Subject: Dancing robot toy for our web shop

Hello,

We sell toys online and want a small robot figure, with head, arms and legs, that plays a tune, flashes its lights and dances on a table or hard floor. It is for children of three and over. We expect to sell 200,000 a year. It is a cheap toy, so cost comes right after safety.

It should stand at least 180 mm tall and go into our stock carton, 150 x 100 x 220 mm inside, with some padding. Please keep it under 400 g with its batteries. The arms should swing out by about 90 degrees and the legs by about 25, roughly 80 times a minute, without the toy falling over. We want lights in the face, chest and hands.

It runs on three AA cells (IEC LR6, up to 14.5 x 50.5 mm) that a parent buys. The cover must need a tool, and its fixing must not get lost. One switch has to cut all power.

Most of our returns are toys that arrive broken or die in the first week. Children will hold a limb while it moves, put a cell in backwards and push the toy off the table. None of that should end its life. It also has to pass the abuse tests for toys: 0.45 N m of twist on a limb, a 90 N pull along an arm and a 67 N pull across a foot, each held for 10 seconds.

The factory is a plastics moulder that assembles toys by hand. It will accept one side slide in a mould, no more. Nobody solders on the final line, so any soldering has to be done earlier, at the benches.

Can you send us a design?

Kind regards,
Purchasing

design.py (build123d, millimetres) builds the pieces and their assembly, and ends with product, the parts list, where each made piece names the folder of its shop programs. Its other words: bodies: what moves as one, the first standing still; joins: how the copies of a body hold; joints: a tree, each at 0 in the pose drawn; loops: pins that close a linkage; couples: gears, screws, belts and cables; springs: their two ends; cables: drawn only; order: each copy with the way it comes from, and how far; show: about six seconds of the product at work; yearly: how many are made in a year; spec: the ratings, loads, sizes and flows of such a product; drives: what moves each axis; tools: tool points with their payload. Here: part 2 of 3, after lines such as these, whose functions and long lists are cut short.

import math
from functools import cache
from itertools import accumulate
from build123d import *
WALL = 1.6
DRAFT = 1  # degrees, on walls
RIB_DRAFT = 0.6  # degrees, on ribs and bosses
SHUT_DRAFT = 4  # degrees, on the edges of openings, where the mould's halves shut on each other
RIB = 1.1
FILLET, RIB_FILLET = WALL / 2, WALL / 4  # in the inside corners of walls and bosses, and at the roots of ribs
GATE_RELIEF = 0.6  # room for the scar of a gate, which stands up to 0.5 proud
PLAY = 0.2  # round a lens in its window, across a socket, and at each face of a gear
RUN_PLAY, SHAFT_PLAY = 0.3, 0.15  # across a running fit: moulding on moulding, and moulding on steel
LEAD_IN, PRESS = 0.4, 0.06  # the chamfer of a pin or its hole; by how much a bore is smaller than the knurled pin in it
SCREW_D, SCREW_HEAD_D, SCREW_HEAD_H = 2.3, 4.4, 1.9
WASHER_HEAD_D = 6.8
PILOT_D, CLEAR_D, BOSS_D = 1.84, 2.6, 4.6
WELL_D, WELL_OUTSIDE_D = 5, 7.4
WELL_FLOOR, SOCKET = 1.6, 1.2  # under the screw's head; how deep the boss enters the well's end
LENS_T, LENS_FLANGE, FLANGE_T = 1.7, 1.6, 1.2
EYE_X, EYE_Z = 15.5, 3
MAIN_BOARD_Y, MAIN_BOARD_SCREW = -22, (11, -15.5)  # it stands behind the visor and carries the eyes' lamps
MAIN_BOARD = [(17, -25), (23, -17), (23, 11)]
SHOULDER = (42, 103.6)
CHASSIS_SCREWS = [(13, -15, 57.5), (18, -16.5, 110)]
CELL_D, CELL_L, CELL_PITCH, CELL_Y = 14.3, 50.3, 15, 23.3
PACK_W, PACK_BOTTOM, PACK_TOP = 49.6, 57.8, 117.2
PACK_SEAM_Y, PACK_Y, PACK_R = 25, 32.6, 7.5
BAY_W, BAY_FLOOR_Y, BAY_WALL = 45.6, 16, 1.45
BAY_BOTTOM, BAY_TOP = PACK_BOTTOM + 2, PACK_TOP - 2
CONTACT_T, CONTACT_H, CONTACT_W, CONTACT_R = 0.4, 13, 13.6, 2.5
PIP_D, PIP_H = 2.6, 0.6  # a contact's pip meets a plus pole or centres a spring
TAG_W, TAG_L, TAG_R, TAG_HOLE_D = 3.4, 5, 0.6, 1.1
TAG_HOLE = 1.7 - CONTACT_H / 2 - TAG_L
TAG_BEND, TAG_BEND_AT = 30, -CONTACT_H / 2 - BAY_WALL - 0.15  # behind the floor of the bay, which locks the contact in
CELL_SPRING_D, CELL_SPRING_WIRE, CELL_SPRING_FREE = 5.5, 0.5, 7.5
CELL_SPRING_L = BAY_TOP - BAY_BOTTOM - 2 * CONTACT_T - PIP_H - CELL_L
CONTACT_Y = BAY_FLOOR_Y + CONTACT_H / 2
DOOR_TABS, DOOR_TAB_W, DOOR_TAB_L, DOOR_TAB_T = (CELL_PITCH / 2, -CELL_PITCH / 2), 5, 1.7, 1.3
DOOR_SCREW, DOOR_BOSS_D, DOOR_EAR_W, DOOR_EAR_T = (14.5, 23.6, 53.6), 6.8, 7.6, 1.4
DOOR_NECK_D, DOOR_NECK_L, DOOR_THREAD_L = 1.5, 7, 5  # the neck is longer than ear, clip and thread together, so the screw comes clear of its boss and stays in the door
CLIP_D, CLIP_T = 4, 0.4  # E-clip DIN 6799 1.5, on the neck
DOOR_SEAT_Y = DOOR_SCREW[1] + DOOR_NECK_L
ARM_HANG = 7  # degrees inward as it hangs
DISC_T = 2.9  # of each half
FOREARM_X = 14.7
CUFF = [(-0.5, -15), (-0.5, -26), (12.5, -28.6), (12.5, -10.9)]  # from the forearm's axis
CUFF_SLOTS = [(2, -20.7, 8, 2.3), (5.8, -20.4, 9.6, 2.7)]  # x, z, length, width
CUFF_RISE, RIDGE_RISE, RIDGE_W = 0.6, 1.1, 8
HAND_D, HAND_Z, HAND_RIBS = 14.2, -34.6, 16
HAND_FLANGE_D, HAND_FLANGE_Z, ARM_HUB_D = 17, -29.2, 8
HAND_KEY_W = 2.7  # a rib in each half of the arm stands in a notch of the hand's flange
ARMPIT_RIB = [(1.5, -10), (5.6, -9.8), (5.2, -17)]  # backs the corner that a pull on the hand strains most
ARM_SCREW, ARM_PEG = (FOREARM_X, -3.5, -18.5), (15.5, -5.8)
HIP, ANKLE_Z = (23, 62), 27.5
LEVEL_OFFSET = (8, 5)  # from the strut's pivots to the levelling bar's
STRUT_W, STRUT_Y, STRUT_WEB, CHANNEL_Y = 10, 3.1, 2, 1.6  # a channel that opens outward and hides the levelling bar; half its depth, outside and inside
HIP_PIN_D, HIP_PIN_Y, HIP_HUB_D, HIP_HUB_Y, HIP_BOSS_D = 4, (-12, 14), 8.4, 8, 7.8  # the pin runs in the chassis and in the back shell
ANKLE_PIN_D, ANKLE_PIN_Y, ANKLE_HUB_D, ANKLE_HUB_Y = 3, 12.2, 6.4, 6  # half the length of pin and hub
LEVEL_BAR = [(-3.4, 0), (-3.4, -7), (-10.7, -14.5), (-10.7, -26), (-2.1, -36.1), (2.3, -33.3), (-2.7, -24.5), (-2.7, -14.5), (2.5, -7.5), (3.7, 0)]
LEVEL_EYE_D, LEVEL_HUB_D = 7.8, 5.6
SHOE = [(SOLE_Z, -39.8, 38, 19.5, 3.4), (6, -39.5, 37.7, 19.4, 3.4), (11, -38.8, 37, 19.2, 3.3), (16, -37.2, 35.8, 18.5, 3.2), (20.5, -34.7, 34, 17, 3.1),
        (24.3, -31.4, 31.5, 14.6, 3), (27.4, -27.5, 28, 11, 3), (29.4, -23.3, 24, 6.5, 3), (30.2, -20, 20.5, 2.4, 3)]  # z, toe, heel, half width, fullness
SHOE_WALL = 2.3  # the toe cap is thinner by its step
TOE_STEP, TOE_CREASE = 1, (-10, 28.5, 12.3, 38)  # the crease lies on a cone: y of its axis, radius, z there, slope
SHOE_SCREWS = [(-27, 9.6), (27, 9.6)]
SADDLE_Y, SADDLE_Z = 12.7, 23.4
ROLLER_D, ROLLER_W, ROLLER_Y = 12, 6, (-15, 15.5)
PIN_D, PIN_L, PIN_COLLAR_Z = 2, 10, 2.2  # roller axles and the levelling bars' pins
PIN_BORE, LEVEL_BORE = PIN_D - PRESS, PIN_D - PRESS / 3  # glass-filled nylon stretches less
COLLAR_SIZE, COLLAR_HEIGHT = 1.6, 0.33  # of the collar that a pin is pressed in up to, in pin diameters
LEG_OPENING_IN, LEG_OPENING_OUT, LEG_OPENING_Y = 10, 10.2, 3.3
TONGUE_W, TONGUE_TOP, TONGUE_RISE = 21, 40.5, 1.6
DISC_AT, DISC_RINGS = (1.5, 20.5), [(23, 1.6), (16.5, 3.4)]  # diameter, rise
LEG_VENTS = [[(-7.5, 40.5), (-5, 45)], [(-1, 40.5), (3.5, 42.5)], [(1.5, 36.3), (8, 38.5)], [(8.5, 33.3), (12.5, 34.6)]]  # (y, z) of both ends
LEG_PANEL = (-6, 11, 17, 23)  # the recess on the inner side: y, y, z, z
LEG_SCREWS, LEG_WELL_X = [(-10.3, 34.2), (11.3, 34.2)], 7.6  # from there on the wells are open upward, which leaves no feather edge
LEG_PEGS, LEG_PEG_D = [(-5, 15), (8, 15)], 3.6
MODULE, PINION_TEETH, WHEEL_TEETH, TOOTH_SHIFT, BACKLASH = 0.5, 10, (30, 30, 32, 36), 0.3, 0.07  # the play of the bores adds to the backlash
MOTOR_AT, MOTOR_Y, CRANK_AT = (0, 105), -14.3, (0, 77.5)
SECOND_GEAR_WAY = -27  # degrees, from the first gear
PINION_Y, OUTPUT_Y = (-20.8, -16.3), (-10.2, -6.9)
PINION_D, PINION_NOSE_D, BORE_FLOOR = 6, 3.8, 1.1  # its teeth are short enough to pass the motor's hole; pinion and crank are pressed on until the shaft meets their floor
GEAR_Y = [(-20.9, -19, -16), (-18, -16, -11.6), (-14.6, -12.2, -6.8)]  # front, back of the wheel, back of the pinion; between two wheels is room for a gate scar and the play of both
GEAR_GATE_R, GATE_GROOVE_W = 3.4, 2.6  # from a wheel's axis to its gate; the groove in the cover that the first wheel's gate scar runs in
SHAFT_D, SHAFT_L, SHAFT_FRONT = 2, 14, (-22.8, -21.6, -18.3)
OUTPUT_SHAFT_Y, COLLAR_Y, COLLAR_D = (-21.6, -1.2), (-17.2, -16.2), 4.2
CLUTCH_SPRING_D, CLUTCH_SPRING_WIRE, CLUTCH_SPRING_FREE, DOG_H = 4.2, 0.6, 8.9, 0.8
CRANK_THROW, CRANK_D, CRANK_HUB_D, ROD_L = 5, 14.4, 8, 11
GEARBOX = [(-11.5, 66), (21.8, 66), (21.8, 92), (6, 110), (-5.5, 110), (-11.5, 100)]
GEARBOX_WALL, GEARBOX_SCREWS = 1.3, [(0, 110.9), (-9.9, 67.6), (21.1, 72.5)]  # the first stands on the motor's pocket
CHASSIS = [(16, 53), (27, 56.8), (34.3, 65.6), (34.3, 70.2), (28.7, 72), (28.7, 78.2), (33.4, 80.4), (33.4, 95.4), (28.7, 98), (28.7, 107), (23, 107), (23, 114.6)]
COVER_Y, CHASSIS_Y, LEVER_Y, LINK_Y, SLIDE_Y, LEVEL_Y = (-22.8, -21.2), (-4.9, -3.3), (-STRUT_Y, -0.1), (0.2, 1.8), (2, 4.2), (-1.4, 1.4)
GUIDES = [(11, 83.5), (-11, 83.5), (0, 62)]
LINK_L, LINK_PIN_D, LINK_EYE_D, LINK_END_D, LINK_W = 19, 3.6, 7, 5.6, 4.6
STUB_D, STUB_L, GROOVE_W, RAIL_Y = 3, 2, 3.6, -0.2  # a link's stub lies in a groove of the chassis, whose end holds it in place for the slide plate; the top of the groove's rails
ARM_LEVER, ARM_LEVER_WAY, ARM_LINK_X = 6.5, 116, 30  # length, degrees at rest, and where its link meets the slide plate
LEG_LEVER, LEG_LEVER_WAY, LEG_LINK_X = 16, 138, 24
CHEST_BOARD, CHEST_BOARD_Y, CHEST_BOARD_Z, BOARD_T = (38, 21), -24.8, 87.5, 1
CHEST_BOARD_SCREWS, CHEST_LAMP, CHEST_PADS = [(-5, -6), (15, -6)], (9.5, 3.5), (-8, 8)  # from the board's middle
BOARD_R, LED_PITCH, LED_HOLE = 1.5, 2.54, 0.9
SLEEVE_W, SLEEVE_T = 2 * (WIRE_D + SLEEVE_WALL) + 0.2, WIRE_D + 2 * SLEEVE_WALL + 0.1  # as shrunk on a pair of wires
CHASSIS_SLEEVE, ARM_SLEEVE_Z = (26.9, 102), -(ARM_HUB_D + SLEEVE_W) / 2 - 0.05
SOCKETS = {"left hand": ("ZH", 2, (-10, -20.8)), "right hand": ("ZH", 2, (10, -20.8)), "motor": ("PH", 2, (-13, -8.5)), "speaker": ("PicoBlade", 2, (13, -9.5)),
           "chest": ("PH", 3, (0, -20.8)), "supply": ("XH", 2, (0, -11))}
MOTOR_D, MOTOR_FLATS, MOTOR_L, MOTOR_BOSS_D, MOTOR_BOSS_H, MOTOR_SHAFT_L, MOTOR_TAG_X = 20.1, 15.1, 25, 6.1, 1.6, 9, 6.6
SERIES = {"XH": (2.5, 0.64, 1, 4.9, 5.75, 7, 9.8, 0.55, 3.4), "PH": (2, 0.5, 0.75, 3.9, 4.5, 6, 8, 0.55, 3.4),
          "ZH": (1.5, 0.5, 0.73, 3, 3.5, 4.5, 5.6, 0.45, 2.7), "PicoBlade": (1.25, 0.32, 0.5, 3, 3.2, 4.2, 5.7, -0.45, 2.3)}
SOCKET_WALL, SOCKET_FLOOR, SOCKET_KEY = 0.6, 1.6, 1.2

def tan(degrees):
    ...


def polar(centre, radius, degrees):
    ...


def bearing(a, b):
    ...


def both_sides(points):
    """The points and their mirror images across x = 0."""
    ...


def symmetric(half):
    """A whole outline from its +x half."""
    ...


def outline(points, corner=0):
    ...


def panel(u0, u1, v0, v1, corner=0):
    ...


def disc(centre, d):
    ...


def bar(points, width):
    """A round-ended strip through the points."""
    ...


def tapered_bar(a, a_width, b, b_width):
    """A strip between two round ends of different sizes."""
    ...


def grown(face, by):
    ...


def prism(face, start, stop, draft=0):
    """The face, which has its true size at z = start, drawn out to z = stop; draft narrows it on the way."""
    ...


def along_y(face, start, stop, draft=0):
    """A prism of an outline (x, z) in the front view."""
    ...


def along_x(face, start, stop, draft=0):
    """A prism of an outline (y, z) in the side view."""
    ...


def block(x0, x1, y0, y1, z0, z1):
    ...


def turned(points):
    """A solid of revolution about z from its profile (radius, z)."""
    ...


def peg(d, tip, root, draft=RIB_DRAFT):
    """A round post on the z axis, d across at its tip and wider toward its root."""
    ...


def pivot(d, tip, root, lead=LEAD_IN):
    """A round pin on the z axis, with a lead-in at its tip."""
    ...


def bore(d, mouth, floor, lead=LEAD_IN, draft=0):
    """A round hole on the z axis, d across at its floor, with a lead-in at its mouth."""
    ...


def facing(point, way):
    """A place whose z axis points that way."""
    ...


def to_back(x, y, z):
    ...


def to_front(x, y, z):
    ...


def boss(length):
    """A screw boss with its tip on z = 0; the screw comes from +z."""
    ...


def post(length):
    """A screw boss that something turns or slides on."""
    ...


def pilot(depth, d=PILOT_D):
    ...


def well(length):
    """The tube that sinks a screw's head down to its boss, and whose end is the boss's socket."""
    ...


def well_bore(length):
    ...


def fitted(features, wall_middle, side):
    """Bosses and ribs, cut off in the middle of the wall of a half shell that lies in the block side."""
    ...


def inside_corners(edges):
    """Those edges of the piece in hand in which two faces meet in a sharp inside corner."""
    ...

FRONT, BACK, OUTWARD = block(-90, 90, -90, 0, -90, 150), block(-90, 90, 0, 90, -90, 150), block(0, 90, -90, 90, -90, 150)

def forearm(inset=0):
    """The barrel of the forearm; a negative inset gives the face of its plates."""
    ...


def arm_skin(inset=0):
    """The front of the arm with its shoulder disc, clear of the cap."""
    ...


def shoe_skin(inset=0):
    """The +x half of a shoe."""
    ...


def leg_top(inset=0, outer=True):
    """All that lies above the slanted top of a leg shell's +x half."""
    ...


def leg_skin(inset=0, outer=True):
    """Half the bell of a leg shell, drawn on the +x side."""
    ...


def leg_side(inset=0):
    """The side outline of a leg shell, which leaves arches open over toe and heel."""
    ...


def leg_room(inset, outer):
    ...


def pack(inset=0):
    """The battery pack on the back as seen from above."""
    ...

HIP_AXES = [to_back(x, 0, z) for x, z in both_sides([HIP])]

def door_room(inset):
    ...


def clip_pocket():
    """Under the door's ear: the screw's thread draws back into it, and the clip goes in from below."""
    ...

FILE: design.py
def make_battery_door():
    x, y, z = DOOR_SCREW
    top = BAY_TOP + 0.05
    with BuildPart() as door:
        add(along_y(panel(-40, 40, PACK_BOTTOM, top), PACK_SEAM_Y, 34, RIB_DRAFT) & pack())
        add(door_room(WALL), mode=Mode.SUBTRACT)
        ear = bar([(x, z), (x, z + DOOR_EAR_W)], DOOR_EAR_W)
        add(along_y(ear, PACK_SEAM_Y, DOOR_SEAT_Y, RIB_DRAFT).split(Plane.XY.offset(PACK_BOTTOM + WALL / 2), Keep.BOTTOM))
        add(along_y(ear, PACK_SEAM_Y, y).split(Plane.XY.offset(PACK_BOTTOM - 0.5), Keep.BOTTOM))
        add([clip_pocket(), to_back(x, 0, z) * bore(CLEAR_D, DOOR_SEAT_Y, y, 0.3)], mode=Mode.SUBTRACT)
        for at in DOOR_TABS:  # each tab ends a rib that stiffens the door
            add(block(at - DOOR_TAB_W / 2, at + DOOR_TAB_W / 2, PACK_Y - WALL - DOOR_TAB_T, PACK_Y - WALL, top - WALL, top + DOOR_TAB_L))
            add(block(at - RIB / 2, at + RIB / 2, BAY_FLOOR_Y + CONTACT_H + RUN_PLAY, PACK_Y - 1, PACK_BOTTOM + 1, top))
        add([along_y(bar([(-7, PACK_BOTTOM + 8 + 3 * k), (7, PACK_BOTTOM + 8 + 3 * k)], 1.2), PACK_Y - 0.4, 34) for k in range(3)], mode=Mode.SUBTRACT)  # thumb grip
    return door.part


def flat_contact(pips):
    """As stamped, with a pip on the axis of each cell that it meets."""
    pip = turned([(0, 0), (PIP_D / 2 + PIP_H, 0), (PIP_D / 2, PIP_H), (0, PIP_H)])
    with BuildPart() as contact:
        with BuildSketch():
            RectangleRounded(max(pips) - min(pips) + CONTACT_W, CONTACT_H, CONTACT_R)
            with Locations((0, -CONTACT_H / 2)):
                RectangleRounded(TAG_W, 2 * TAG_L, TAG_R)
            with Locations((0, TAG_HOLE)):
                Circle(TAG_HOLE_D / 2, mode=Mode.SUBTRACT)
        extrude(amount=CONTACT_T)
        add([Pos(x, CELL_Y - CONTACT_Y, CONTACT_T) * pip for x in pips])
        add([Pos(x, CELL_Y - CONTACT_Y, 0) * pip for x in pips], mode=Mode.SUBTRACT)
    return contact.part


BRIDGE_PIPS, TERMINAL_PIPS = (CELL_PITCH / 2, -CELL_PITCH / 2), (0,)
TAG_ALLOWANCE = math.radians(TAG_BEND) * 1.5 * CONTACT_T
TAG_BENT = Pos(0, TAG_BEND_AT, -CONTACT_T) * Rot(TAG_BEND, 0, 0) * Pos(0, TAG_ALLOWANCE - TAG_BEND_AT, CONTACT_T)  # takes the end of a flat tag to its place


def set_contact(pips):
    """With its tag bent over."""
    flat = flat_contact(pips)
    with BuildPart() as contact:
        add(flat)
        split(bisect_by=Plane((0, TAG_BEND_AT, 0), z_dir=(0, 1, 0)))
        revolve(contact.faces().sort_by(Axis.Y)[0], Axis((0, TAG_BEND_AT, -CONTACT_T), (1, 0, 0)), TAG_BEND)
        add(TAG_BENT * flat.split(Plane((0, TAG_BEND_AT - TAG_ALLOWANCE, 0), z_dir=(0, -1, 0))))
    return contact.part


def make_bridge_contact():
    return set_contact(BRIDGE_PIPS)


def make_terminal_contact():
    return set_contact(TERMINAL_PIPS)


def coil(d, wire, length):
    with BuildPart() as spring:
        with BuildSketch():
            Circle(d / 2)
            Circle(d / 2 - wire, mode=Mode.SUBTRACT)
        extrude(amount=length)
    return spring.part


def make_cell_spring():
    return coil(CELL_SPRING_D, CELL_SPRING_WIRE, CELL_SPRING_L)


# ---------------------------------------------------------------- Arms: the left one is drawn, the right one is its mirror image
ARM_WALL = 1.4
ARM_PIN = polar((0, 0), ARM_LEVER, ARM_LEVER_WAY + ARM_HANG)


def hand_keys(width, radius):
    """Toward front and back, from that radius outward."""
    return [block(-width / 2, width / 2, side * radius, side * HAND_FLANGE_D, -50, 50) for side in (1, -1)]


def hand_seat():
    neck, groove, low, high = HAND_D / 2 + 0.15, HAND_FLANGE_D / 2 + PLAY, HAND_FLANGE_Z - 0.05, HAND_FLANGE_Z + FLANGE_T + 0.05
    seat = turned([(0, -34), (neck, -34), (neck, low - 0.2), (groove, low), (groove, high), (neck, high + 0.2), (neck, high + 3), (0, high + 3)])
    scar = HAND_FLANGE_D / 2 + GATE_RELIEF  # a notch on each side of the seam takes the scar of the tip's gate
    return Pos(FOREARM_X, 0, 0) * (seat - hand_keys(HAND_KEY_W, neck + 0.05) + block(-scar, scar, -WALL, WALL, low, high))


def sector(start, stop, inner, outer):
    return outline([polar((0, 0), inner, start), polar((0, 0), outer, start), polar((0, 0), outer * 1.5, (start + stop) / 2), polar((0, 0), outer, stop), polar((0, 0), inner, stop),
                    polar((0, 0), inner, (start + stop) / 2)])


@cache
def arm_shell():
    """What both halves of an arm have in common, as the front one has it."""
    with BuildSketch() as cuff:
        add(outline(CUFF, 0.8))
    slots = [along_y(bar([(x, z - (length - width) / 2), (x, z + (length - width) / 2)], width), -1, -16) for x, z, length, width in CUFF_SLOTS]
    plate = Pos(FOREARM_X, 0, 0) * along_y(cuff.face(), -3, -16, DRAFT).cut(*slots)
    floor = Pos(FOREARM_X, 0, 0) * Rot(0, 0, 90) * turned([(0, -33), (14, -33), (14, HAND_FLANGE_Z + 3.6), (0, HAND_FLANGE_Z + 1.6)]) & FRONT
    with BuildPart() as shell:
        add(arm_skin())
        add(forearm(-CUFF_RISE) & plate)
        add(forearm(-RIDGE_RISE) & along_y(panel(FOREARM_X + 6, FOREARM_X + 16, CUFF[2][1] + 0.4, CUFF[3][1] - 0.6), 0, -RIDGE_W / 2, 2))
        add(arm_skin(ARM_WALL), mode=Mode.SUBTRACT)
        add([*fitted([floor, along_y(bar(ARMPIT_RIB, 2.6), -7, 0, RIB_DRAFT)], arm_skin(ARM_WALL / 2), FRONT), along_y(disc((0, 0), ARM_HUB_D), 0, 0.5 - DISC_T)])
        add([hand_seat(), along_y(disc((0, 0), BOSS_D + 0.15 + RUN_PLAY), 1, -5)], mode=Mode.SUBTRACT)
    return shell.part


def wire_notch():
    """Spans the arm's whole swing, so that the rim doesn't drag the lamp's wires."""
    return along_y(sector(140, 246, 8, 14), 1, ARM_WALL - DISC_T + 0.1)


def link_pocket():
    """All that the link sweeps in the rear half."""
    with BuildSketch() as pocket:
        add(outline([(0, 0), polar((0, 0), 5.5, 88), polar((0, 0), 10, 120), polar((0, 0), 16, 141), polar((0, 0), 18, 190), polar((0, 0), 15, 239), polar((0, 0), 4.4, 214)]))
        add(disc(ARM_PIN, LINK_EYE_D + 0.9))
    return along_y(pocket.face(), -1, LINK_Y[1] + 0.1)


@cache
def make_left_arm_front():
    joint = to_back(*ARM_SCREW)
    with BuildPart() as half:
        add(arm_shell())
        add(wire_notch(), mode=Mode.SUBTRACT)
        add(fitted([joint * boss(12), to_back(ARM_PEG[0], 0, ARM_PEG[1]) * peg(4, 0, -12)], arm_skin(ARM_WALL / 2), FRONT))
        add(along_y(bar([polar((0, 0), ARM_LEVER - 1.2, ARM_LEVER_WAY + ARM_HANG), ARM_PIN], LINK_PIN_D + 1.4), 0, 0.5 - DISC_T))
        add(to_back(ARM_PIN[0], 0, ARM_PIN[1]) * pivot(LINK_PIN_D, DISC_T - 0.05, -1, 0.3))  # the link's pin; its end stands in the rear half
        add(block(-1.8, 1.8, 0, 0.5 - DISC_T, ARM_SLEEVE_Z - SLEEVE_W / 2 - 0.05, ARM_SLEEVE_Z - SLEEVE_W / 2 - RIB))  # the wires' sleeve lies between this rib and the hub
        add([joint * pilot(7), to_back(ARM_PEG[0], 0, ARM_PEG[1]) * pilot(4.5, 2.1)], mode=Mode.SUBTRACT)
    return half.part


@cache
def make_left_arm_rear():
    joint, dowel = to_back(*ARM_SCREW), to_front(ARM_PEG[0], 0, ARM_PEG[1])
    with BuildPart() as half:
        add(arm_shell().mirror(Plane.XZ))
        add(along_y(tapered_bar((0.8, -4.2), 2.4, (4.4, -9), 4), 0, DISC_T - 0.5))  # a spoke from the hub to the armpit's rib
        add([link_pocket(), along_y(disc(ARM_PIN, LINK_PIN_D + 0.1), 0, DISC_T + 1)], mode=Mode.SUBTRACT)
        add(fitted([joint * well(20), dowel * (peg(3.4, 0, -12) + peg(1.9, 2.5, -1))], arm_skin(ARM_WALL / 2).mirror(Plane.XZ), BACK))
        add(joint * well_bore(25), mode=Mode.SUBTRACT)
    return half.part


def make_right_arm_front():
    return mirror(make_left_arm_front(), Plane.YZ)


def make_right_arm_rear():
    return mirror(make_left_arm_rear(), Plane.YZ)


HAND_FLANGE = HAND_FLANGE_Z - HAND_Z
HAND_LAMP_Z = 3


def make_hand_tip():
    """Round the centre of its dome, open toward +z."""
    r, inside, top = HAND_D / 2, HAND_D / 2 - ARM_WALL, HAND_FLANGE + FLANGE_T
    with BuildPart() as tip:
        with BuildSketch(Plane.XZ):
            with BuildLine():
                RadiusArc((r - 0.1, 0), (0, 0.1 - r), r - 0.1)
                Polyline((r - 0.1, 0), (r, HAND_FLANGE), (HAND_FLANGE_D / 2, HAND_FLANGE), (HAND_FLANGE_D / 2, top), (inside + 0.1, top), (inside, 0))
                RadiusArc((inside, 0), (0, -inside), inside)
                Line((0, -inside), (0, 0.1 - r))
            make_face()
        revolve(axis=Axis.Z)
        add(hand_keys(HAND_KEY_W + PLAY, r + 0.1), mode=Mode.SUBTRACT)
        add(peg(5.4, HAND_LAMP_Z, -0.2 - inside))  # the lamp's socket
        add(peg(3.02, 0.3 - inside, HAND_LAMP_Z + 1), mode=Mode.SUBTRACT)
        with PolarLocations(r + 0.2, HAND_RIBS):
            add(peg(1.1, HAND_FLANGE - 1, -5), mode=Mode.SUBTRACT)
    return tip.part


# ---------------------------------------------------------------- Legs: each half is drawn on the +x side of its seam
def outward(y, z, x=0):
    return facing((x, y, z), (1, 0, 0))


def inward(y, z, x=0):
    return facing((x, y, z), (-1, 0, 0))


def ribs(y, gap, z0, z1):
    """Two ribs along x, one on each side of y."""
    return [along_x(panel(y + side * (gap - 0.26), y + side * (gap + RIB + 0.26), z0, z1), 25, 0, RIB_DRAFT) for side in (1, -1)]


def shoe_openings():
    windows = [along_x(panel(y - ROLLER_W / 2 - 0.15, y + ROLLER_W / 2 + 0.15, -1, ROLLER_D / 2), -1, ROLLER_D / 2 + 0.2, RIB_DRAFT) for y in ROLLER_Y]
    more = 11.5 * tan(SHUT_DRAFT)  # it widens toward the seam, under the leg shell, whose ribs stand close over its floor
    saddle = along_x(panel(-SADDLE_Y - more, SADDLE_Y + more, SADDLE_Z - 0.2 - more, 40), -1, 20, SHUT_DRAFT)
    return [*windows, saddle]


@cache
def shoe_shell():
    y, radius, z, slope = TOE_CREASE
    crease = Pos(0, y, 0) * Rot(0, 0, 180) * turned([(0, z + radius * tan(slope)), (radius + 10, z - 10 * tan(slope)), (radius + 10, -5), (0, -5)])
    with BuildPart() as shell:
        add(shoe_skin())
        add(along_x(panel(-50, y - 1, 5, 40), 30, -1, DRAFT) - crease - shoe_skin(TOE_STEP), mode=Mode.SUBTRACT)
        add(shoe_skin(SHOE_WALL), mode=Mode.SUBTRACT)
        add(fitted([rib for at in ROLLER_Y for rib in ribs(at, ROLLER_W / 2 + 0.35, -1, ROLLER_D / 2 + 3.5)], shoe_skin(SHOE_WALL - 0.6), OUTWARD))
        add(shoe_openings(), mode=Mode.SUBTRACT)
        seats = [along_y(disc((0, ROLLER_D / 2), PIN_D + SHAFT_PLAY), at - PIN_L / 2 - 0.3, at + PIN_L / 2 + 0.3) for at in ROLLER_Y]
        add([*seats, *[along_x(disc(at, LEG_PEG_D + 0.15), 12, 25) for at in LEG_PEGS]], mode=Mode.SUBTRACT)
    return shell.part


@cache
def make_left_shoe_outer():
    with BuildPart() as half:
        add(shoe_shell())
        add(fitted([inward(*at) * boss(22) for at in SHOE_SCREWS], shoe_skin(SHOE_WALL - 0.6), OUTWARD))
        add([inward(*at) * pilot(12) for at in SHOE_SCREWS], mode=Mode.SUBTRACT)
    return half.part


@cache
def make_right_shoe_inner():
    with BuildPart() as half:
        add(shoe_shell())
        add(fitted([outward(*at) * well(22) for at in SHOE_SCREWS], shoe_skin(SHOE_WALL - 0.6), OUTWARD))
        add([outward(*at) * well_bore(25) for at in SHOE_SCREWS], mode=Mode.SUBTRACT)
    return half.part


def make_right_shoe_outer():
    return mirror(make_left_shoe_outer(), Plane.YZ)


def make_left_shoe_inner():
    return mirror(make_right_shoe_inner(), Plane.YZ)


def strut_opening(outer):
    return along_x(panel(-LEG_OPENING_Y, LEG_OPENING_Y, LEVEL_PIN_Z + 1.5, 60), -1, LEG_OPENING_OUT if outer else LEG_OPENING_IN, RIB_DRAFT)


def well_mouths():
    return [along_x(panel(y - WELL_D / 2 + 0.1, y + WELL_D / 2 - 0.1, z, 45), 25, LEG_WELL_X, RIB_DRAFT) for y, z in LEG_SCREWS]


def relief(face, outer, rise, draft=0):
    """A raised field on the side of a leg shell, or, with a negative rise, the tool that sinks one."""
    field, moved = along_x(face, 8, 30, draft), Pos(rise, 0, 0) * leg_skin(0, outer)
    return field & moved if rise > 0 else field - moved


ANKLE_GAP = LEG_OPENING_Y + 0.35  # from the middle to the ribs that carry the levelling bar's pin
LEVEL_PIN_Z = ANKLE_Z + LEVEL_OFFSET[1]

def leg_shell(outer):
    """What both halves of a leg shell have in common."""
    middle = leg_room(WALL / 2, outer)
    with BuildPart() as shell:
        add(leg_skin(0, outer))
        add(Pos(0, -TONGUE_RISE, 0) * leg_skin(0, outer) & along_y(outline([(-TONGUE_W / 2, 15), (TONGUE_W / 2, 15), (TONGUE_W / 2, TONGUE_TOP - 0.3), (-TONGUE_W / 2, TONGUE_TOP + 0.3)], 7), -6, -40))
        add(leg_side(), mode=Mode.INTERSECT)
        add(leg_top(0, outer), mode=Mode.SUBTRACT)
        add(leg_room(WALL, outer), mode=Mode.SUBTRACT)
        add([shoe_skin(-0.25), strut_opening(outer)], mode=Mode.SUBTRACT)
        pegs = [inward(*at, SHOE[2][3] - 3.5) * peg(LEG_PEG_D, 0, -10) for at in LEG_PEGS]
        hub_room = along_x(panel(-7, 7, 0, LEVEL_PIN_Z), -1, ANKLE_HUB_D / 2 + 0.8, RIB_DRAFT)
        cheeks = [rib - hub_room for rib in ribs(0, ANKLE_GAP, ANKLE_Z + 0.5, 55)]
        bearings = [along_x(panel(y - 1, y + 1, SADDLE_Z + 0.1, z), 25, 0, RIB_DRAFT) for y, z in LEG_SCREWS]  # the ankle pin runs in these, right under the screws
        add(fitted([*cheeks, *bearings, *pegs], middle, OUTWARD))
        add(along_y(disc((0, ANKLE_Z), ANKLE_PIN_D + SHAFT_PLAY), -ANKLE_PIN_Y - 0.3, ANKLE_PIN_Y + 0.3), mode=Mode.SUBTRACT)
    return shell.part, middle


@cache
def make_left_leg_outer():
    shell, middle = leg_shell(True)
    hub_d, hub_rise = DISC_RINGS[-1]
    pin = (PIN_D + SHAFT_PLAY) / 2
    with BuildPart() as half:
        add(shell)
        for d, rise in DISC_RINGS:
            add(relief(disc(DISC_AT, d), True, rise) - leg_skin(WALL / 2, True))
        add(along_x(disc(DISC_AT, hub_d - 2 * WALL), 8, 30, RIB_DRAFT) & Pos(hub_rise - 0.4, 0, 0) * leg_skin(WALL, True), mode=Mode.SUBTRACT)
        spokes = [Pos(*DISC_AT) * sector(turn + 14, turn + 106, 2.6, hub_d / 2 - 2) & disc(DISC_AT, hub_d - 3) for turn in (0, 120, 240)]
        add([along_x(face.face(), 8, 30) - Pos(hub_rise - 0.7, 0, 0) * leg_skin(0, True) for face in spokes], mode=Mode.SUBTRACT)
        add([relief(bar(ends, 2.6), True, -0.7) for ends in LEG_VENTS], mode=Mode.SUBTRACT)
        add([outward(*at) * peg(WELL_OUTSIDE_D + RUN_PLAY, SOCKET + 0.1, -1) for at in LEG_SCREWS], mode=Mode.SUBTRACT)  # room for the ends of the wells
        add(fitted([inward(*at) * boss(22) for at in LEG_SCREWS], middle, OUTWARD))
        slot = along_x(panel(-6, 6, LEVEL_PIN_Z - pin - 0.1, LEVEL_PIN_Z + pin + 0.1), -1, LEVEL_OFFSET[0], RIB_DRAFT)
        add([slot + along_y(disc((LEVEL_OFFSET[0], LEVEL_PIN_Z), 2 * pin), -5.5, 5.5), *[inward(*at) * pilot(9) for at in LEG_SCREWS]], mode=Mode.SUBTRACT)
    return half.part


@cache
def make_right_leg_inner():
    shell, middle = leg_shell(False)
    with BuildPart() as half:
        add(shell)
        add(relief(panel(*LEG_PANEL, 1), False, -0.6), mode=Mode.SUBTRACT)
        add(fitted([outward(*at) * well(22) for at in LEG_SCREWS], middle, OUTWARD))
        for side in (1, -1):  # fingers that shut the levelling bar's pin into the slots of the outer half
            finger = panel(side * (ANKLE_GAP - 0.14), side * (ANKLE_GAP + 1.8), LEVEL_PIN_Z - 1.17, LEVEL_PIN_Z + 1.17)
            add(fitted([along_x(finger, 20, (PIN_D + SHAFT_PLAY) / 2 - LEVEL_OFFSET[0], 0.5)], middle, OUTWARD))
        add([*[outward(*at) * well_bore(25) for at in LEG_SCREWS], *well_mouths()], mode=Mode.SUBTRACT)
    return half.part


def make_right_leg_outer():
    return mirror(make_left_leg_outer(), Plane.YZ)


def make_left_leg_inner():
    return mirror(make_right_leg_inner(), Plane.YZ)


LEG_PIN = polar((0, 0), LEG_LEVER, LEG_LEVER_WAY)
STRUT_FOOT = (0, ANKLE_Z - HIP[1])
STRUT_HEAD_D, STRUT_FOOT_D = STRUT_W + 1, ANKLE_HUB_D + 1


def strut_channel():
    """The room for the levelling bar, which a slide forms; it runs round both hubs."""
    hip, ankle, web, foot = HIP_HUB_D / 2, ANKLE_HUB_D / 2, STRUT_WEB - STRUT_W / 2, STRUT_FOOT[1]
    floor = [(ankle + 0.2, foot - 20), (ankle, foot + 1.3), (1.3, foot + ankle), (web + 1.1, foot + ankle + 0.3), (web, foot + 10), (web, -hip - 0.4), (1.7, -hip), (hip, -1.7), (hip + 0.2, 30)]
    return along_x(panel(-CHANNEL_Y - 0.45, CHANNEL_Y + 0.45, foot - 25, 35), 39, web - 0.5, RIB_DRAFT) & along_y(outline([*floor, (40, 30), (40, foot - 20)]), -5, 5)


@cache
def make_left_strut():
    """Round the hip."""
    half, foot = STRUT_W / 2, STRUT_FOOT[1]
    with BuildSketch() as side:
        add([outline(symmetric([(STRUT_FOOT_D / 2 - 0.1, foot), (half, foot + 11), (half, -10), (STRUT_HEAD_D / 2 - 0.1, 0)])), disc((0, 0), STRUT_HEAD_D), disc(STRUT_FOOT, STRUT_FOOT_D)])
    with BuildPart() as strut:
        add(along_y(side.face(), -STRUT_Y, STRUT_Y, RIB_DRAFT))
        add(along_y(tapered_bar((0, 0), STRUT_HEAD_D - 0.4, LEG_PIN, LINK_EYE_D), *LEVER_Y))
        add(strut_channel(), mode=Mode.SUBTRACT)
        add([to_back(0, 0, 0) * peg(HIP_HUB_D - 0.3, HIP_HUB_Y, STRUT_Y - 0.5), to_back(LEG_PIN[0], 0, LEG_PIN[1]) * pivot(LINK_PIN_D, LINK_Y[1] + 0.1, -1, 0.3)])
        add([to_back(0, 0, foot) * peg(ANKLE_HUB_D - 0.2, way * ANKLE_HUB_Y, way * (STRUT_Y - 0.5)) for way in (1, -1)])
        add([to_back(0, 0, 0) * bore(HIP_PIN_D - PRESS / 2, HIP_HUB_Y, -STRUT_Y - 1), to_back(0, 0, foot) * bore(ANKLE_PIN_D - PRESS / 2, ANKLE_HUB_Y, -ANKLE_HUB_Y - 1, 0.3)], mode=Mode.SUBTRACT)  # glass-filled nylon, as in the levelling bar
    return strut.part


def collar_seat(d, mouth):
    """The bore for a foot pin, with the step that its collar stops on."""
    return [bore(COLLAR_SIZE * PIN_D + PLAY, mouth, PIN_COLLAR_Z, 0.15), bore(d, PIN_COLLAR_Z, -mouth - 1, 0.2)]


@cache
def make_left_levelling_bar():
    """Round its upper pivot; it is cranked to lie in the strut's channel."""
    with BuildPart() as level:
        with BuildSketch(Plane.XZ.offset(-LEVEL_Y[1])):
            add([outline(LEVEL_BAR, 1.5), disc((0, 0), LEVEL_EYE_D), disc(STRUT_FOOT, LEVEL_HUB_D + 0.4)])
        extrude(amount=LEVEL_Y[1] - LEVEL_Y[0])
        add([to_back(0, 0, STRUT_FOOT[1]) * peg(LEVEL_HUB_D, way * STRUT_Y, 0) for way in (1, -1)])
        add([to_back(0, 0, 0) * bore(BOSS_D + PLAY, LEVEL_Y[0], LEVEL_Y[1] + 1, 0.3), *[to_front(0, 0, STRUT_FOOT[1]) * hole for hole in collar_seat(LEVEL_BORE, STRUT_Y)]], mode=Mode.SUBTRACT)
    return level.part


def make_right_strut():
    return mirror(make_left_strut(), Plane.YZ)


def make_right_levelling_bar():
    return mirror(make_left_levelling_bar(), Plane.YZ)


def make_roller():
    r, half = ROLLER_D / 2, ROLLER_W / 2
    side = [(0, half), (2.6, half), (2.7, 0.7), (r - 1.5, 0.7), (r - 1.4, half - 0.2), (r - 0.3, half - 0.2), (r, half - 0.6)]
    with BuildPart() as roller:
        with BuildSketch(Plane.XZ):
            Polygon(*side[::-1], *[(radius, -z) for radius, z in side], align=None)
        revolve(axis=Axis.Z)
        add(collar_seat(PIN_BORE, half), mode=Mode.SUBTRACT)
    return roller.part


def wire_pin(length):
    with BuildPart() as pin:
        Cylinder(PIN_D / 2, length)
        chamfer(pin.edges().filter_by(GeomType.CIRCLE), 0.2)
    return pin.part


def collared(d, low, high, collar):
    """The profile of a pin from z = low to high, whose collar begins at z = collar."""
    r, rim, top, lead = d / 2, COLLAR_SIZE * d / 2, collar + COLLAR_HEIGHT * d, d / 10
    return [(0, low), (r - lead, low), (r, low + lead), (r, collar), (rim, collar), (rim, top - 0.2), (rim - 0.2, top), (r, top), (r, high - lead), (r - lead, high), (0, high)]


def collar_pin(profile):
    with BuildPart() as pin:
        with BuildSketch(Plane.XZ):
            Polygon(*profile, align=None)
        revolve(axis=Axis.Z)
    return pin.part


FOOT_PIN = collared(PIN_D, -PIN_L / 2, PIN_L / 2, PIN_COLLAR_Z)
HIP_PIN = collared(HIP_PIN_D, *HIP_PIN_Y, HIP_HUB_Y)
ANKLE_PIN = collared(ANKLE_PIN_D, -ANKLE_PIN_Y, ANKLE_PIN_Y, ANKLE_HUB_Y)


def make_foot_pin():  # knurled under its collar, like the next two; levelling pin and roller axle
    return collar_pin(FOOT_PIN)


def make_hip_pin():
    return collar_pin(HIP_PIN)


def make_ankle_pin():
    return collar_pin(ANKLE_PIN)


def centres(k):
    return MODULE * (PINION_TEETH + WHEEL_TEETH[k]) / 2


def meeting(a, ra, b, rb):
    """The point ra from a and rb from b, on the left of the way from a to b."""
    d = math.dist(a, b)
    return polar(a, ra, bearing(a, b) + math.degrees(math.acos((ra * ra + d * d - rb * rb) / (2 * ra * d))))


FIRST_GEAR = polar(MOTOR_AT, centres(0), -90)
SECOND_GEAR = polar(FIRST_GEAR, centres(1), SECOND_GEAR_WAY)
GEAR_AT = [FIRST_GEAR, SECOND_GEAR, meeting(SECOND_GEAR, centres(2), CRANK_AT, centres(3))]
TRAIN = [MOTOR_AT, *GEAR_AT, CRANK_AT]
REDUCTION = math.prod(teeth / PINION_TEETH for teeth in WHEEL_TEETH)
STROKE = 2 * CRANK_THROW
CRANK_PIN = (CRANK_AT[0], CRANK_AT[1] + CRANK_THROW)
ROD_TOP = (CRANK_PIN[0], CRANK_PIN[1] + ROD_L)
ARM_LINK_TOP, LEG_LINK_LOW = polar(SHOULDER, ARM_LEVER, ARM_LEVER_WAY), polar(HIP, LEG_LEVER, LEG_LEVER_WAY)
ARM_LINK_LOW = (ARM_LINK_X, ARM_LINK_TOP[1] - math.sqrt(LINK_L ** 2 - (ARM_LINK_TOP[0] - ARM_LINK_X) ** 2))
LEG_LINK_TOP = (LEG_LINK_X, LEG_LINK_LOW[1] + math.sqrt(LINK_L ** 2 - (LEG_LINK_LOW[0] - LEG_LINK_X) ** 2))
LEVEL_PIVOT = (HIP[0] + LEVEL_OFFSET[0], HIP[1] + LEVEL_OFFSET[1])


def mesh_turns():
    """How far each gear from the pinion to the output is turned, so that all teeth mesh."""
    turns = [0]
    for k in (3, 2, 1, 0):
        way, teeth = bearing(TRAIN[k], TRAIN[k + 1]), WHEEL_TEETH[k]
        turns.insert(0, way + (way + 180 + 180 / teeth - turns[0]) * teeth / PINION_TEETH)
    return turns


def teeth_outline(teeth, shift):
    """Involute teeth of 20 degrees, with one on +x."""
    pitch = MODULE * teeth / 2
    base, tip, root = pitch * math.cos(math.radians(20)), pitch + MODULE * (1 + shift), pitch - MODULE * (1.25 - shift)
    involute = lambda r: math.degrees(math.tan(angle := math.acos(base / r)) - angle)
    half = lambda r: math.degrees((math.pi / 2 + 2 * shift * tan(20) - BACKLASH / MODULE / 2) / teeth) + involute(pitch) - involute(max(r, base))
    radii = [max(base, root), (max(base, root) + tip) / 2, tip]
    edges = []
    for k in range(teeth):
        at = lambda r, side, turn=360 * k / teeth: polar((0, 0), r, turn + side * half(r))
        rising, falling, onward = [at(r, -1) for r in radii], [at(r, 1) for r in radii[::-1]], 360 * (k + 1) / teeth
        gap = [falling[-1], *([at(root, 1), at(root, -1, onward)] if root < base else []), at(radii[0], -1, onward)]
        edges += [Edge.make_three_point_arc(*rising), Edge.make_line(rising[-1], falling[0]), Edge.make_three_point_arc(*falling), *[Edge.make_line(a, b) for a, b in zip(gap, gap[1:])]]
    return Face(Wire(edges))


def shaft_hole(d, front, back):
    """A bore between two layers, with a lead-in at each end."""
    return turned([(0, -back), (d / 2 + 0.15, -back), (d / 2, 0.2 - back), (d / 2, -front - 0.2), (d / 2 + 0.15, -front), (0, -front)])


MOTOR_SHAFT_END = MOTOR_SHAFT_L - MOTOR_Y


def make_pinion():
    with BuildPart() as pinion:
        add(prism(teeth_outline(PINION_TEETH, TOOTH_SHIFT), -PINION_Y[1], -PINION_Y[0]))
        front, back, r = -PINION_Y[0], -PINION_Y[1], PINION_D / 2
        add(turned([(0, back), (r, back), (r, front - LEAD_IN), (r - LEAD_IN, front), (0, front)]), mode=Mode.INTERSECT)
        add(peg(PINION_NOSE_D, MOTOR_SHAFT_END + BORE_FLOOR, front - 0.5))
        add(bore(PIN_BORE, back, MOTOR_SHAFT_END, 0.2), mode=Mode.SUBTRACT)
    return pinion.part


def compound_gear(k):
    front, middle, back = GEAR_Y[k]
    with BuildPart() as gear:
        add(prism(teeth_outline(WHEEL_TEETH[k], -TOOTH_SHIFT), -middle, -front))
        add(prism(teeth_outline(PINION_TEETH, TOOTH_SHIFT), -back, -middle))
        add(shaft_hole(SHAFT_D + SHAFT_PLAY, front, back), mode=Mode.SUBTRACT)
    return gear.part


def make_first_gear():
    return compound_gear(0)


def make_second_gear():
    return compound_gear(1)


def make_third_gear():
    return compound_gear(2)


def dogs(reach):
    """The slip clutch's six sloping teeth, on the face between output gear and crank."""
    z = -OUTPUT_Y[1]
    ridge = along_x(outline([(-DOG_H - 0.2, z - 0.2), (DOG_H + 0.2, z - 0.2), (0.15, z + DOG_H - 0.15), (-0.15, z + DOG_H - 0.15)]), 1.9, reach)
    return [Rot(0, 0, 60 * k) * ridge for k in range(6)]


def make_output_gear():
    with BuildPart() as gear:
        add(prism(teeth_outline(WHEEL_TEETH[3], -TOOTH_SHIFT), -OUTPUT_Y[1], -OUTPUT_Y[0]))
        add(prism(disc((0, 0), CRANK_HUB_D + 3.4) - disc((0, 0), CRANK_HUB_D + 0.8), -OUTPUT_Y[1], 0.1 - CHASSIS_Y[0]))  # thrust ring
        add([shaft_hole(SHAFT_D + SHAFT_PLAY, *OUTPUT_Y), *dogs(CRANK_HUB_D / 2 - 0.1)], mode=Mode.SUBTRACT)
    return gear.part


def make_crank():
    with BuildPart() as crank:
        add(prism(disc((0, 0), CRANK_D), -LEVER_Y[1], -CHASSIS_Y[1] - 0.25))
        add(peg(CRANK_HUB_D - 0.08, -OUTPUT_Y[1], -LEVER_Y[0] - 0.5))
        add([*dogs(CRANK_HUB_D / 2 - 0.3), Pos(0, CRANK_THROW) * pivot(LINK_PIN_D, -LINK_Y[1] - 0.1, 1, 0.3)])
        add(bore(PIN_BORE, -OUTPUT_Y[1], -OUTPUT_SHAFT_Y[1], 0.2), mode=Mode.SUBTRACT)  # its floor sets the clutch spring's length; the crank lies on the press's anvil
    return crank.part


def make_gear_shaft():
    return wire_pin(SHAFT_L)


OUTPUT_SHAFT = [(0, -OUTPUT_SHAFT_Y[1]), (SHAFT_D / 2 - 0.2, -OUTPUT_SHAFT_Y[1]), (SHAFT_D / 2, 0.2 - OUTPUT_SHAFT_Y[1]), (SHAFT_D / 2, -COLLAR_Y[1]), (COLLAR_D / 2, -COLLAR_Y[1]),
                (COLLAR_D / 2, -COLLAR_Y[0] - 0.2), (COLLAR_D / 2 - 0.2, -COLLAR_Y[0]), (SHAFT_D / 2, -COLLAR_Y[0]), (SHAFT_D / 2, -OUTPUT_SHAFT_Y[0] - 0.2),
                (SHAFT_D / 2 - 0.2, -OUTPUT_SHAFT_Y[0]), (0, -OUTPUT_SHAFT_Y[0])]


def make_output_shaft():  # knurled under the crank, and hardened: it takes what a hand forces on a limb
    return collar_pin(OUTPUT_SHAFT)


CLUTCH_SPRING_L = OUTPUT_Y[0] - COLLAR_Y[1]


def make_clutch_spring():
    return coil(CLUTCH_SPRING_D, CLUTCH_SPRING_WIRE, CLUTCH_SPRING_L)


def eye_bar(length, stub):
    """An eye at its origin, and at its far end a pin toward the back, which the fitter sees come through the slide plate."""
    thick = LINK_Y[1] - LINK_Y[0]
    with BuildPart() as link:
        with BuildSketch():
            add([bar([(0, 0), (length, 0)], LINK_W), disc((0, 0), LINK_EYE_D), disc((length, 0), LINK_END_D)])
        extrude(amount=thick)
        add(bore(LINK_PIN_D + RUN_PLAY, thick, -1, 0.3), mode=Mode.SUBTRACT)
        with Locations((length, 0)):
            add(pivot(LINK_PIN_D, LINK_Y[1] - SLIDE_Y[1] - 0.8, 0.5, 0.7))
            if stub:
                add(pivot(STUB_D, thick + STUB_L, 0.5, 0.6))
    return link.part


def make_connecting_rod():
    return eye_bar(ROD_L, False)


def make_link():
    return eye_bar(LINK_L, True)


SLIDE_TOP, SLIDE_BOTTOM = GUIDES[0][1] + STROKE + 4.8, GUIDES[2][1] - 4.6
LINK_PINS = both_sides([ARM_LINK_LOW, LEG_LINK_TOP])


def make_slide_plate():
    """At the top of its stroke. Holes and slots are countersunk toward the front."""
    (x, z), middle, (front, back) = ARM_LINK_LOW, ROD_TOP[1] + 3.5, SLIDE_Y
    half = [(6.5, SLIDE_BOTTOM), (6.5, 66), (14.5, 71), (15.5, 80), (LEG_LINK_X + 4, LEG_LINK_TOP[1] - 4.2), (LEG_LINK_X + 4.4, z - 4.6), (x + 3.6, z - 2.6), (x + 3.6, z + 2.4), (x + 1, z + 3.9), (17, SLIDE_TOP), (9.5, SLIDE_TOP), (7, middle)]
    slots = [[(x, z - 0.2), (x, z + STROKE + 0.2)] for x, z in GUIDES]
    with BuildPart() as plate:
        with BuildSketch(Plane.XZ.offset(-back)):
            add(outline(symmetric(half), 2))
            add([bar(ends, BOSS_D + RUN_PLAY) for ends in slots], mode=Mode.SUBTRACT)
        extrude(amount=back - front)
        add([along_y(bar(ends, BOSS_D + RUN_PLAY + 2 * LEAD_IN), front, front + 2 * LEAD_IN, 45) for ends in slots], mode=Mode.SUBTRACT)
        add([to_back(x, 0, z) * bore(LINK_PIN_D + RUN_PLAY, front, back + 1) for x, z in (ROD_TOP, *LINK_PINS)], mode=Mode.SUBTRACT)
    return plate.part


def motor_can(more=0):
    return (disc(MOTOR_AT, MOTOR_D + 2 * more) & panel(-20, 20, MOTOR_AT[1] - MOTOR_FLATS / 2 - more, MOTOR_AT[1] + MOTOR_FLATS / 2 + more)).face()


def motor_pocket(wall):
    return along_y(motor_can(0.17 + wall), CHASSIS_Y[1], MOTOR_Y - wall, 0.5)


def motor_room():
    """Its floor has a fillet all round, which the rounder edge of the motor's can clears."""
    half = MOTOR_FLATS / 2 + 0.17
    sides = [along_y(face, CHASSIS_Y[1] + 0.1, MOTOR_Y, 0.5) for face in (disc(MOTOR_AT, MOTOR_D + 2 * 0.17), panel(-20, 20, MOTOR_AT[1] - half, MOTOR_AT[1] + half))]
    round_sides, flats = [side.fillet(FILLET, side.faces().sort_by(Axis.Y)[0].edges()) for side in sides]
    return round_sides & flats


# The chassis's posts: place, y of the shoulder, y of the end that the washer-head screw bears on.
POSTS = [*[(at, SLIDE_Y[0] - 0.1, SLIDE_Y[1] + PLAY) for at in GUIDES], *[(at, LEVEL_Y[0] - 0.1, LEVEL_Y[1] + 0.15) for at in both_sides([LEVEL_PIVOT])]]
LUG_SPIGOT = 0.6  # the screw lugs enter the cover so far
GEAR_BOSS_D = 3.9


def roots(edges, y):
    """The inside corners that lie on the flat face at y."""
    return inside_corners([edge for edge in edges if all(abs((edge @ share).Y - y) < 0.01 for share in (0, 0.5, 1))])


def chassis_blank():
    """Oversize: it is trimmed once the fillets have run out on it."""
    return along_y(panel(-40, 40, 45, 120), *CHASSIS_Y)


def footed(feature):
    """A wall or boss on the front of the chassis, with the fillet round its foot."""
    with BuildPart() as part:
        add([chassis_blank(), feature])
        fillet(roots(part.edges(), CHASSIS_Y[0]), FILLET)
    return part.part


def make_gearbox_case():
    """The gearbox's deep half; its back wall is the chassis that carries slide plate and legs."""
    front, back = CHASSIS_Y
    box, mounts = outline(GEARBOX, 4), [to_back(*at) for at in both_sides(CHASSIS_SCREWS)]
    lugs = [to_front(x, COVER_Y[1] - LUG_SPIGOT, z) for x, z in GEARBOX_SCREWS]
    with BuildPart() as case:
        add(footed(along_y(grown(box, 0.17), front, COVER_Y[1], RIB_DRAFT) - along_y(grown(box, -GEARBOX_WALL), COVER_Y[1], front, RIB_DRAFT)))
        add([footed(motor_pocket(1.3)), lugs[0] * boss(MOTOR_Y - COVER_Y[1] + LUG_SPIGOT - 0.2)])
        for place in lugs[1:]:
            add(footed(place * boss(back - COVER_Y[1] + LUG_SPIGOT - 0.2)))
        for at in both_sides(CHASSIS_SCREWS):
            add(footed(to_back(*at) * well(front - at[1] + 0.5)))
        for (x, z), (_, _, end) in zip(GEAR_AT, GEAR_Y):
            add(footed(to_front(x, end + PLAY, z) * peg(GEAR_BOSS_D, 0, end - front - 0.5)))
        for (x, z), shoulder, end in POSTS:
            add([to_back(x, 0, z) * peg(6.4, shoulder, front + 0.5), to_back(x, end, z) * post(end - shoulder + 0.2)])
            if end - 7.6 < front:  # takes the screw's point
                add(footed(to_front(x, end - 7.6, z) * peg(BOSS_D, 0, end - 7.6 - back + 0.5)))
        fillet(roots(case.edges(), back), FILLET)
        for side, place in zip((1, -1), HIP_AXES):  # the hip's bearing, braced to the screw's well and to the gearbox's corner
            ends = [(side * CHASSIS_SCREWS[0][0], CHASSIS_SCREWS[0][2]), (side * HIP[0], HIP[1]), (GEARBOX[1 if side > 0 else 0][0] - side * 2, GEARBOX[0][1] + 0.8)]
            for feature in (place * peg(HIP_BOSS_D, HIP_PIN_Y[0] - 1.5, front + 0.5), *[along_y(bar(pair, WALL + 0.4), front + 0.5, HIP_PIN_Y[0] - 1.2, RIB_DRAFT) for pair in zip(ends, ends[1:])]):
                add(footed(feature))
        add([place * bore(HIP_PIN_D + SHAFT_PLAY, back, HIP_PIN_Y[0] - 0.3, draft=RIB_DRAFT) for place in HIP_AXES], mode=Mode.SUBTRACT)
        for x, z in LINK_PINS:
            travel = [(x, z - STROKE), (x, z)]
            add(along_y(bar(travel, GROOVE_W + 2 * RIB + 0.5), back, RAIL_Y, RIB_DRAFT) - along_y(bar(travel, GROOVE_W + 0.06), RAIL_Y, back, RIB_DRAFT))
        x, z = ROD_TOP  # the rod's end runs on a rail, up into a fork that holds it in place for the slide plate
        add(along_y(panel(-0.6, 0.6, CRANK_AT[1] + CRANK_D / 2 + GATE_RELIEF + RUN_PLAY, z - 0.3), back, RAIL_Y, RIB_DRAFT))  # clears the gate scar on the crank's rim
        add([along_y(panel(side * (LINK_END_D / 2 + 0.35), side * (LINK_END_D / 2 + 1.6), z - 1.6, z + 2), back, LINK_Y[1] - 0.1, RIB_DRAFT) for side in (1, -1)])
        add(along_y(panel(-6, 6, GUIDES[2][1] - 0.6, GUIDES[2][1] + 0.6), back, RAIL_Y, RIB_DRAFT))  # braces the lowest guide
        fillet(roots(case.edges(), back), RIB_FILLET)
        add(along_y(outline(symmetric(CHASSIS), 2), front - 20, back + 20), mode=Mode.INTERSECT)
        for side in (1, -1):  # a notch with cheeks for the sleeve on each hand's wires
            x, z = CHASSIS_SLEEVE
            add(block(side * (x - SLEEVE_W / 2 - RIB), side * (x + SLEEVE_W / 2), back, back + 1.8, z - SLEEVE_T / 2 - RIB, z + SLEEVE_T / 2 + RIB))
            add(block(side * (x - SLEEVE_W / 2 - 0.03), side * 40, front - 1, 0, z - SLEEVE_T / 2 - 0.03, z + SLEEVE_T / 2 + 0.03), mode=Mode.SUBTRACT)
        add([motor_room(), along_y(disc(MOTOR_AT, MOTOR_BOSS_D + 0.1), -20, 0), along_y(disc(CRANK_AT, CRANK_HUB_D + PLAY), -6, 0)], mode=Mode.SUBTRACT)
        add([along_y(disc(at, SHAFT_D + 0.05), COVER_Y[1], y + SHAFT_L + 0.1) for at, y in zip(GEAR_AT, SHAFT_FRONT)], mode=Mode.SUBTRACT)
        add([to_back(x, back, z) * pilot(depth, 2.2) for (x, z), depth in zip([*GEARBOX_SCREWS[1:], GEAR_AT[0]], (9.4, 9.4, 4))], mode=Mode.SUBTRACT)  # coring
        add([*[place * pilot(7.6) for place in lugs], *[place * well_bore(15) for place in mounts], *[to_back(x, end, z) * pilot(6.6) for (x, z), _, end in POSTS]], mode=Mode.SUBTRACT)
    return case.part


BOARD_POSTS = [(x, CHEST_BOARD_Z + z) for x, z in CHEST_BOARD_SCREWS]
LUG_SEAT_Y, COVER_EAR_D, BOARD_POST_END = COVER_Y[0] - 0.2, 7, CHEST_BOARD_Y + 7.3


def make_gearbox_cover():
    front, back = COVER_Y
    seats = [*[(at, y - 0.1, gear[0] - PLAY) for at, y, gear in zip(GEAR_AT, SHAFT_FRONT, GEAR_Y)], (CRANK_AT, OUTPUT_SHAFT_Y[0] - 0.2, COLLAR_Y[0] - 0.5)]  # place, floor, mouth
    with BuildPart() as cover:
        with BuildSketch(Plane.XZ.offset(-back)):
            add([outline(GEARBOX, 4), *[disc(at, COVER_EAR_D) for at in GEARBOX_SCREWS]])
            add(disc(MOTOR_AT, PINION_NOSE_D + 0.8), mode=Mode.SUBTRACT)
        extrude(amount=back - front)
        add([along_y(disc(at, 6), LUG_SEAT_Y, front) for at in GEARBOX_SCREWS])
        add([to_back(x, 0, z) * peg(GEAR_BOSS_D, mouth, min(floor - 1, front + 0.5)) for (x, z), floor, mouth in seats])
        add([to_back(x, 0, z) * peg(BOSS_D, tip, (front + back) / 2) for x, z in BOARD_POSTS for tip in (CHEST_BOARD_Y, BOARD_POST_END)])
        add(along_y(disc(FIRST_GEAR, MODULE * (WHEEL_TEETH[0] + 3.2)) & disc(SECOND_GEAR, 6), back, 0), mode=Mode.SUBTRACT)  # the second seat clears the first wheel
        add(along_y(disc(FIRST_GEAR, 2 * GEAR_GATE_R + GATE_GROOVE_W) - disc(FIRST_GEAR, 2 * GEAR_GATE_R - GATE_GROOVE_W), back, back - GATE_RELIEF), mode=Mode.SUBTRACT)
        add([along_y(disc(at, SHAFT_D + (SHAFT_PLAY if at == CRANK_AT else 0.05)), floor, 0) for at, floor, _ in seats], mode=Mode.SUBTRACT)
        add([along_y(disc(at, BOSS_D + PLAY), back - LUG_SPIGOT, 0) + along_y(disc(at, CLEAR_D), -30, -1) for at in GEARBOX_SCREWS], mode=Mode.SUBTRACT)
        add([to_front(x, CHEST_BOARD_Y, z) * pilot(8) for x, z in BOARD_POSTS], mode=Mode.SUBTRACT)
    return cover.part


# ---------------------------------------------------------------- Boards, with their parts toward +z
def row(middle, count, pitch):
    return [(middle[0] + (k - (count - 1) / 2) * pitch, middle[1]) for k in range(count)]


def socket_pins(name):
    series, ways, at = SOCKETS[name]
    return row(at, ways, SERIES[series][0])


def bare_board(face, screws, lamps, holes):
    with BuildPart() as board:
        with BuildSketch():
            add(face)
            with Locations(*screws):
                Circle(CLEAR_D / 2, mode=Mode.SUBTRACT)
            with Locations(*[lead for at in lamps for lead in row(at, 2, LED_PITCH)]):
                Circle(LED_HOLE / 2, mode=Mode.SUBTRACT)
            add([disc(at, d) for at, d in holes], mode=Mode.SUBTRACT)
        extrude(amount=BOARD_T)
    return board.part


def make_main_board():
    """Its parts and sockets look to the back; the eyes' lamps stand on its other face."""
    holes = [(at, SERIES[series][2]) for name, (series, _, _) in SOCKETS.items() for at in socket_pins(name)]
    return bare_board(outline(symmetric(MAIN_BOARD), BOARD_R), both_sides([MAIN_BOARD_SCREW]), both_sides([(EYE_X, EYE_Z)]), holes)


def make_chest_board():
    face = panel(-CHEST_BOARD[0] / 2, CHEST_BOARD[0] / 2, -CHEST_BOARD[1] / 2, CHEST_BOARD[1] / 2, BOARD_R)
    return bare_board(face, CHEST_BOARD_SCREWS, both_sides([CHEST_LAMP]), [(at, LED_HOLE) for at in row(CHEST_PADS, 3, LED_PITCH)])

# ---------------------------------------------------------------- Bought pieces
def tapping_screw(length, washer=False, neck=None):
    r, head = SCREW_D / 2, SCREW_HEAD_D / 2
    shank = [(r - 0.4, -length), (r, 0.5 - length), (r, -neck[1]), (neck[0] / 2, -neck[1]), (neck[0] / 2, 0)] if neck else [(0.25, -length), (r, 0.8 * SCREW_D - length), (r, 0)]
    under = [(WASHER_HEAD_D / 2, 0), (WASHER_HEAD_D / 2, 0.5), (head, 0.5)] if washer else [(head, 0)]
    with BuildPart() as screw:
        with BuildSketch(Plane.XZ):
            Polygon((0, -length), *shank, *under, (head, 1.1), (1.45, SCREW_HEAD_H), (0, SCREW_HEAD_H), align=None)
        revolve(axis=Axis.Z)
        with Locations((0, 0, SCREW_HEAD_H)):  # cross recess
            Box(2.4, 0.55, 2, mode=Mode.SUBTRACT)
            Box(0.55, 2.4, 2, mode=Mode.SUBTRACT)
    return screw.part


def make_screw():
    return tapping_screw(8)


def make_washer_head_screw():
    return tapping_screw(6, True)


def make_captive_screw():
    return tapping_screw(DOOR_NECK_L + DOOR_THREAD_L, neck=(DOOR_NECK_D, DOOR_NECK_L))


def make_clip():
    """Open toward +x."""
    with BuildPart() as clip:
        with BuildSketch():
            Circle(CLIP_D / 2)
            Circle(DOOR_NECK_D / 2, mode=Mode.SUBTRACT)
            Rectangle(CLIP_D, 0.85 * DOOR_NECK_D, align=(Align.MIN, Align.CENTER), mode=Mode.SUBTRACT)
        extrude(amount=CLIP_T)
    return clip.part


def socket_body(series, ways, inset, z0, z1):
    pitch, _, _, beyond, width, _, _, offset, _ = SERIES[series]
    x, y = ((ways - 1) * pitch + beyond) / 2 - inset, width / 2 - inset
    return block(-x, x, -y - offset, y - offset, z0, z1)


def socket_contacts(series, ways, less=0):
    pitch, pin, _, _, _, height, _, _, tail = SERIES[series]
    half = (pin - less) / 2
    return [block(x - half, x + half, -half, half, -tail, height - 0.6) for x, _ in row((0, 0), ways, pitch)]


def pin_socket(series, ways):
    """It stands on z = 0; the slot in one wall keys the plug."""
    height = SERIES[series][5]
    with BuildPart() as socket:
        add(socket_body(series, ways, 0, 0, height))
        add(socket_body(series, ways, SOCKET_WALL, SOCKET_FLOOR, height), mode=Mode.SUBTRACT)
        chamfer(socket.faces().sort_by(Axis.Z)[-1].inner_wires()[0].edges(), 0.3)
        add(block(-SOCKET_KEY / 2 - 0.1, SOCKET_KEY / 2 + 0.1, 0, 5, SOCKET_FLOOR + 0.8, height), mode=Mode.SUBTRACT)
        add(socket_contacts(series, ways))
    return socket.part


def plug(series, ways):
    """As it sits in its socket, where its crimped contacts grip the pins."""
    _, _, _, _, width, height, top, offset, _ = SERIES[series]
    with BuildPart() as housing:
        add([socket_body(series, ways, SOCKET_WALL, SOCKET_FLOOR, top), socket_body(series, ways, 0.05, height + 0.2, top)])
        add(block(-SOCKET_KEY / 2, SOCKET_KEY / 2, 0, width / 2 - offset - 0.1, SOCKET_FLOOR + 1, top))
        add(socket_contacts(series, ways, PRESS), mode=Mode.SUBTRACT)
    return housing.part


def make_socket():
    return pin_socket(*SOCKETS["motor"][:2])


def make_hand_socket():
    return pin_socket(*SOCKETS["left hand"][:2])


def make_speaker_socket():
    return pin_socket(*SOCKETS["speaker"][:2])


def make_chest_socket():
    return pin_socket(*SOCKETS["chest"][:2])


def make_supply_socket():
    return pin_socket(*SOCKETS["supply"][:2])


def make_plug():
    return plug(*SOCKETS["motor"][:2])


def make_hand_plug():
    return plug(*SOCKETS["left hand"][:2])


def make_speaker_plug():
    return plug(*SOCKETS["speaker"][:2])


def make_chest_plug():
    return plug(*SOCKETS["chest"][:2])


def make_supply_plug():
    return plug(*SOCKETS["supply"][:2])
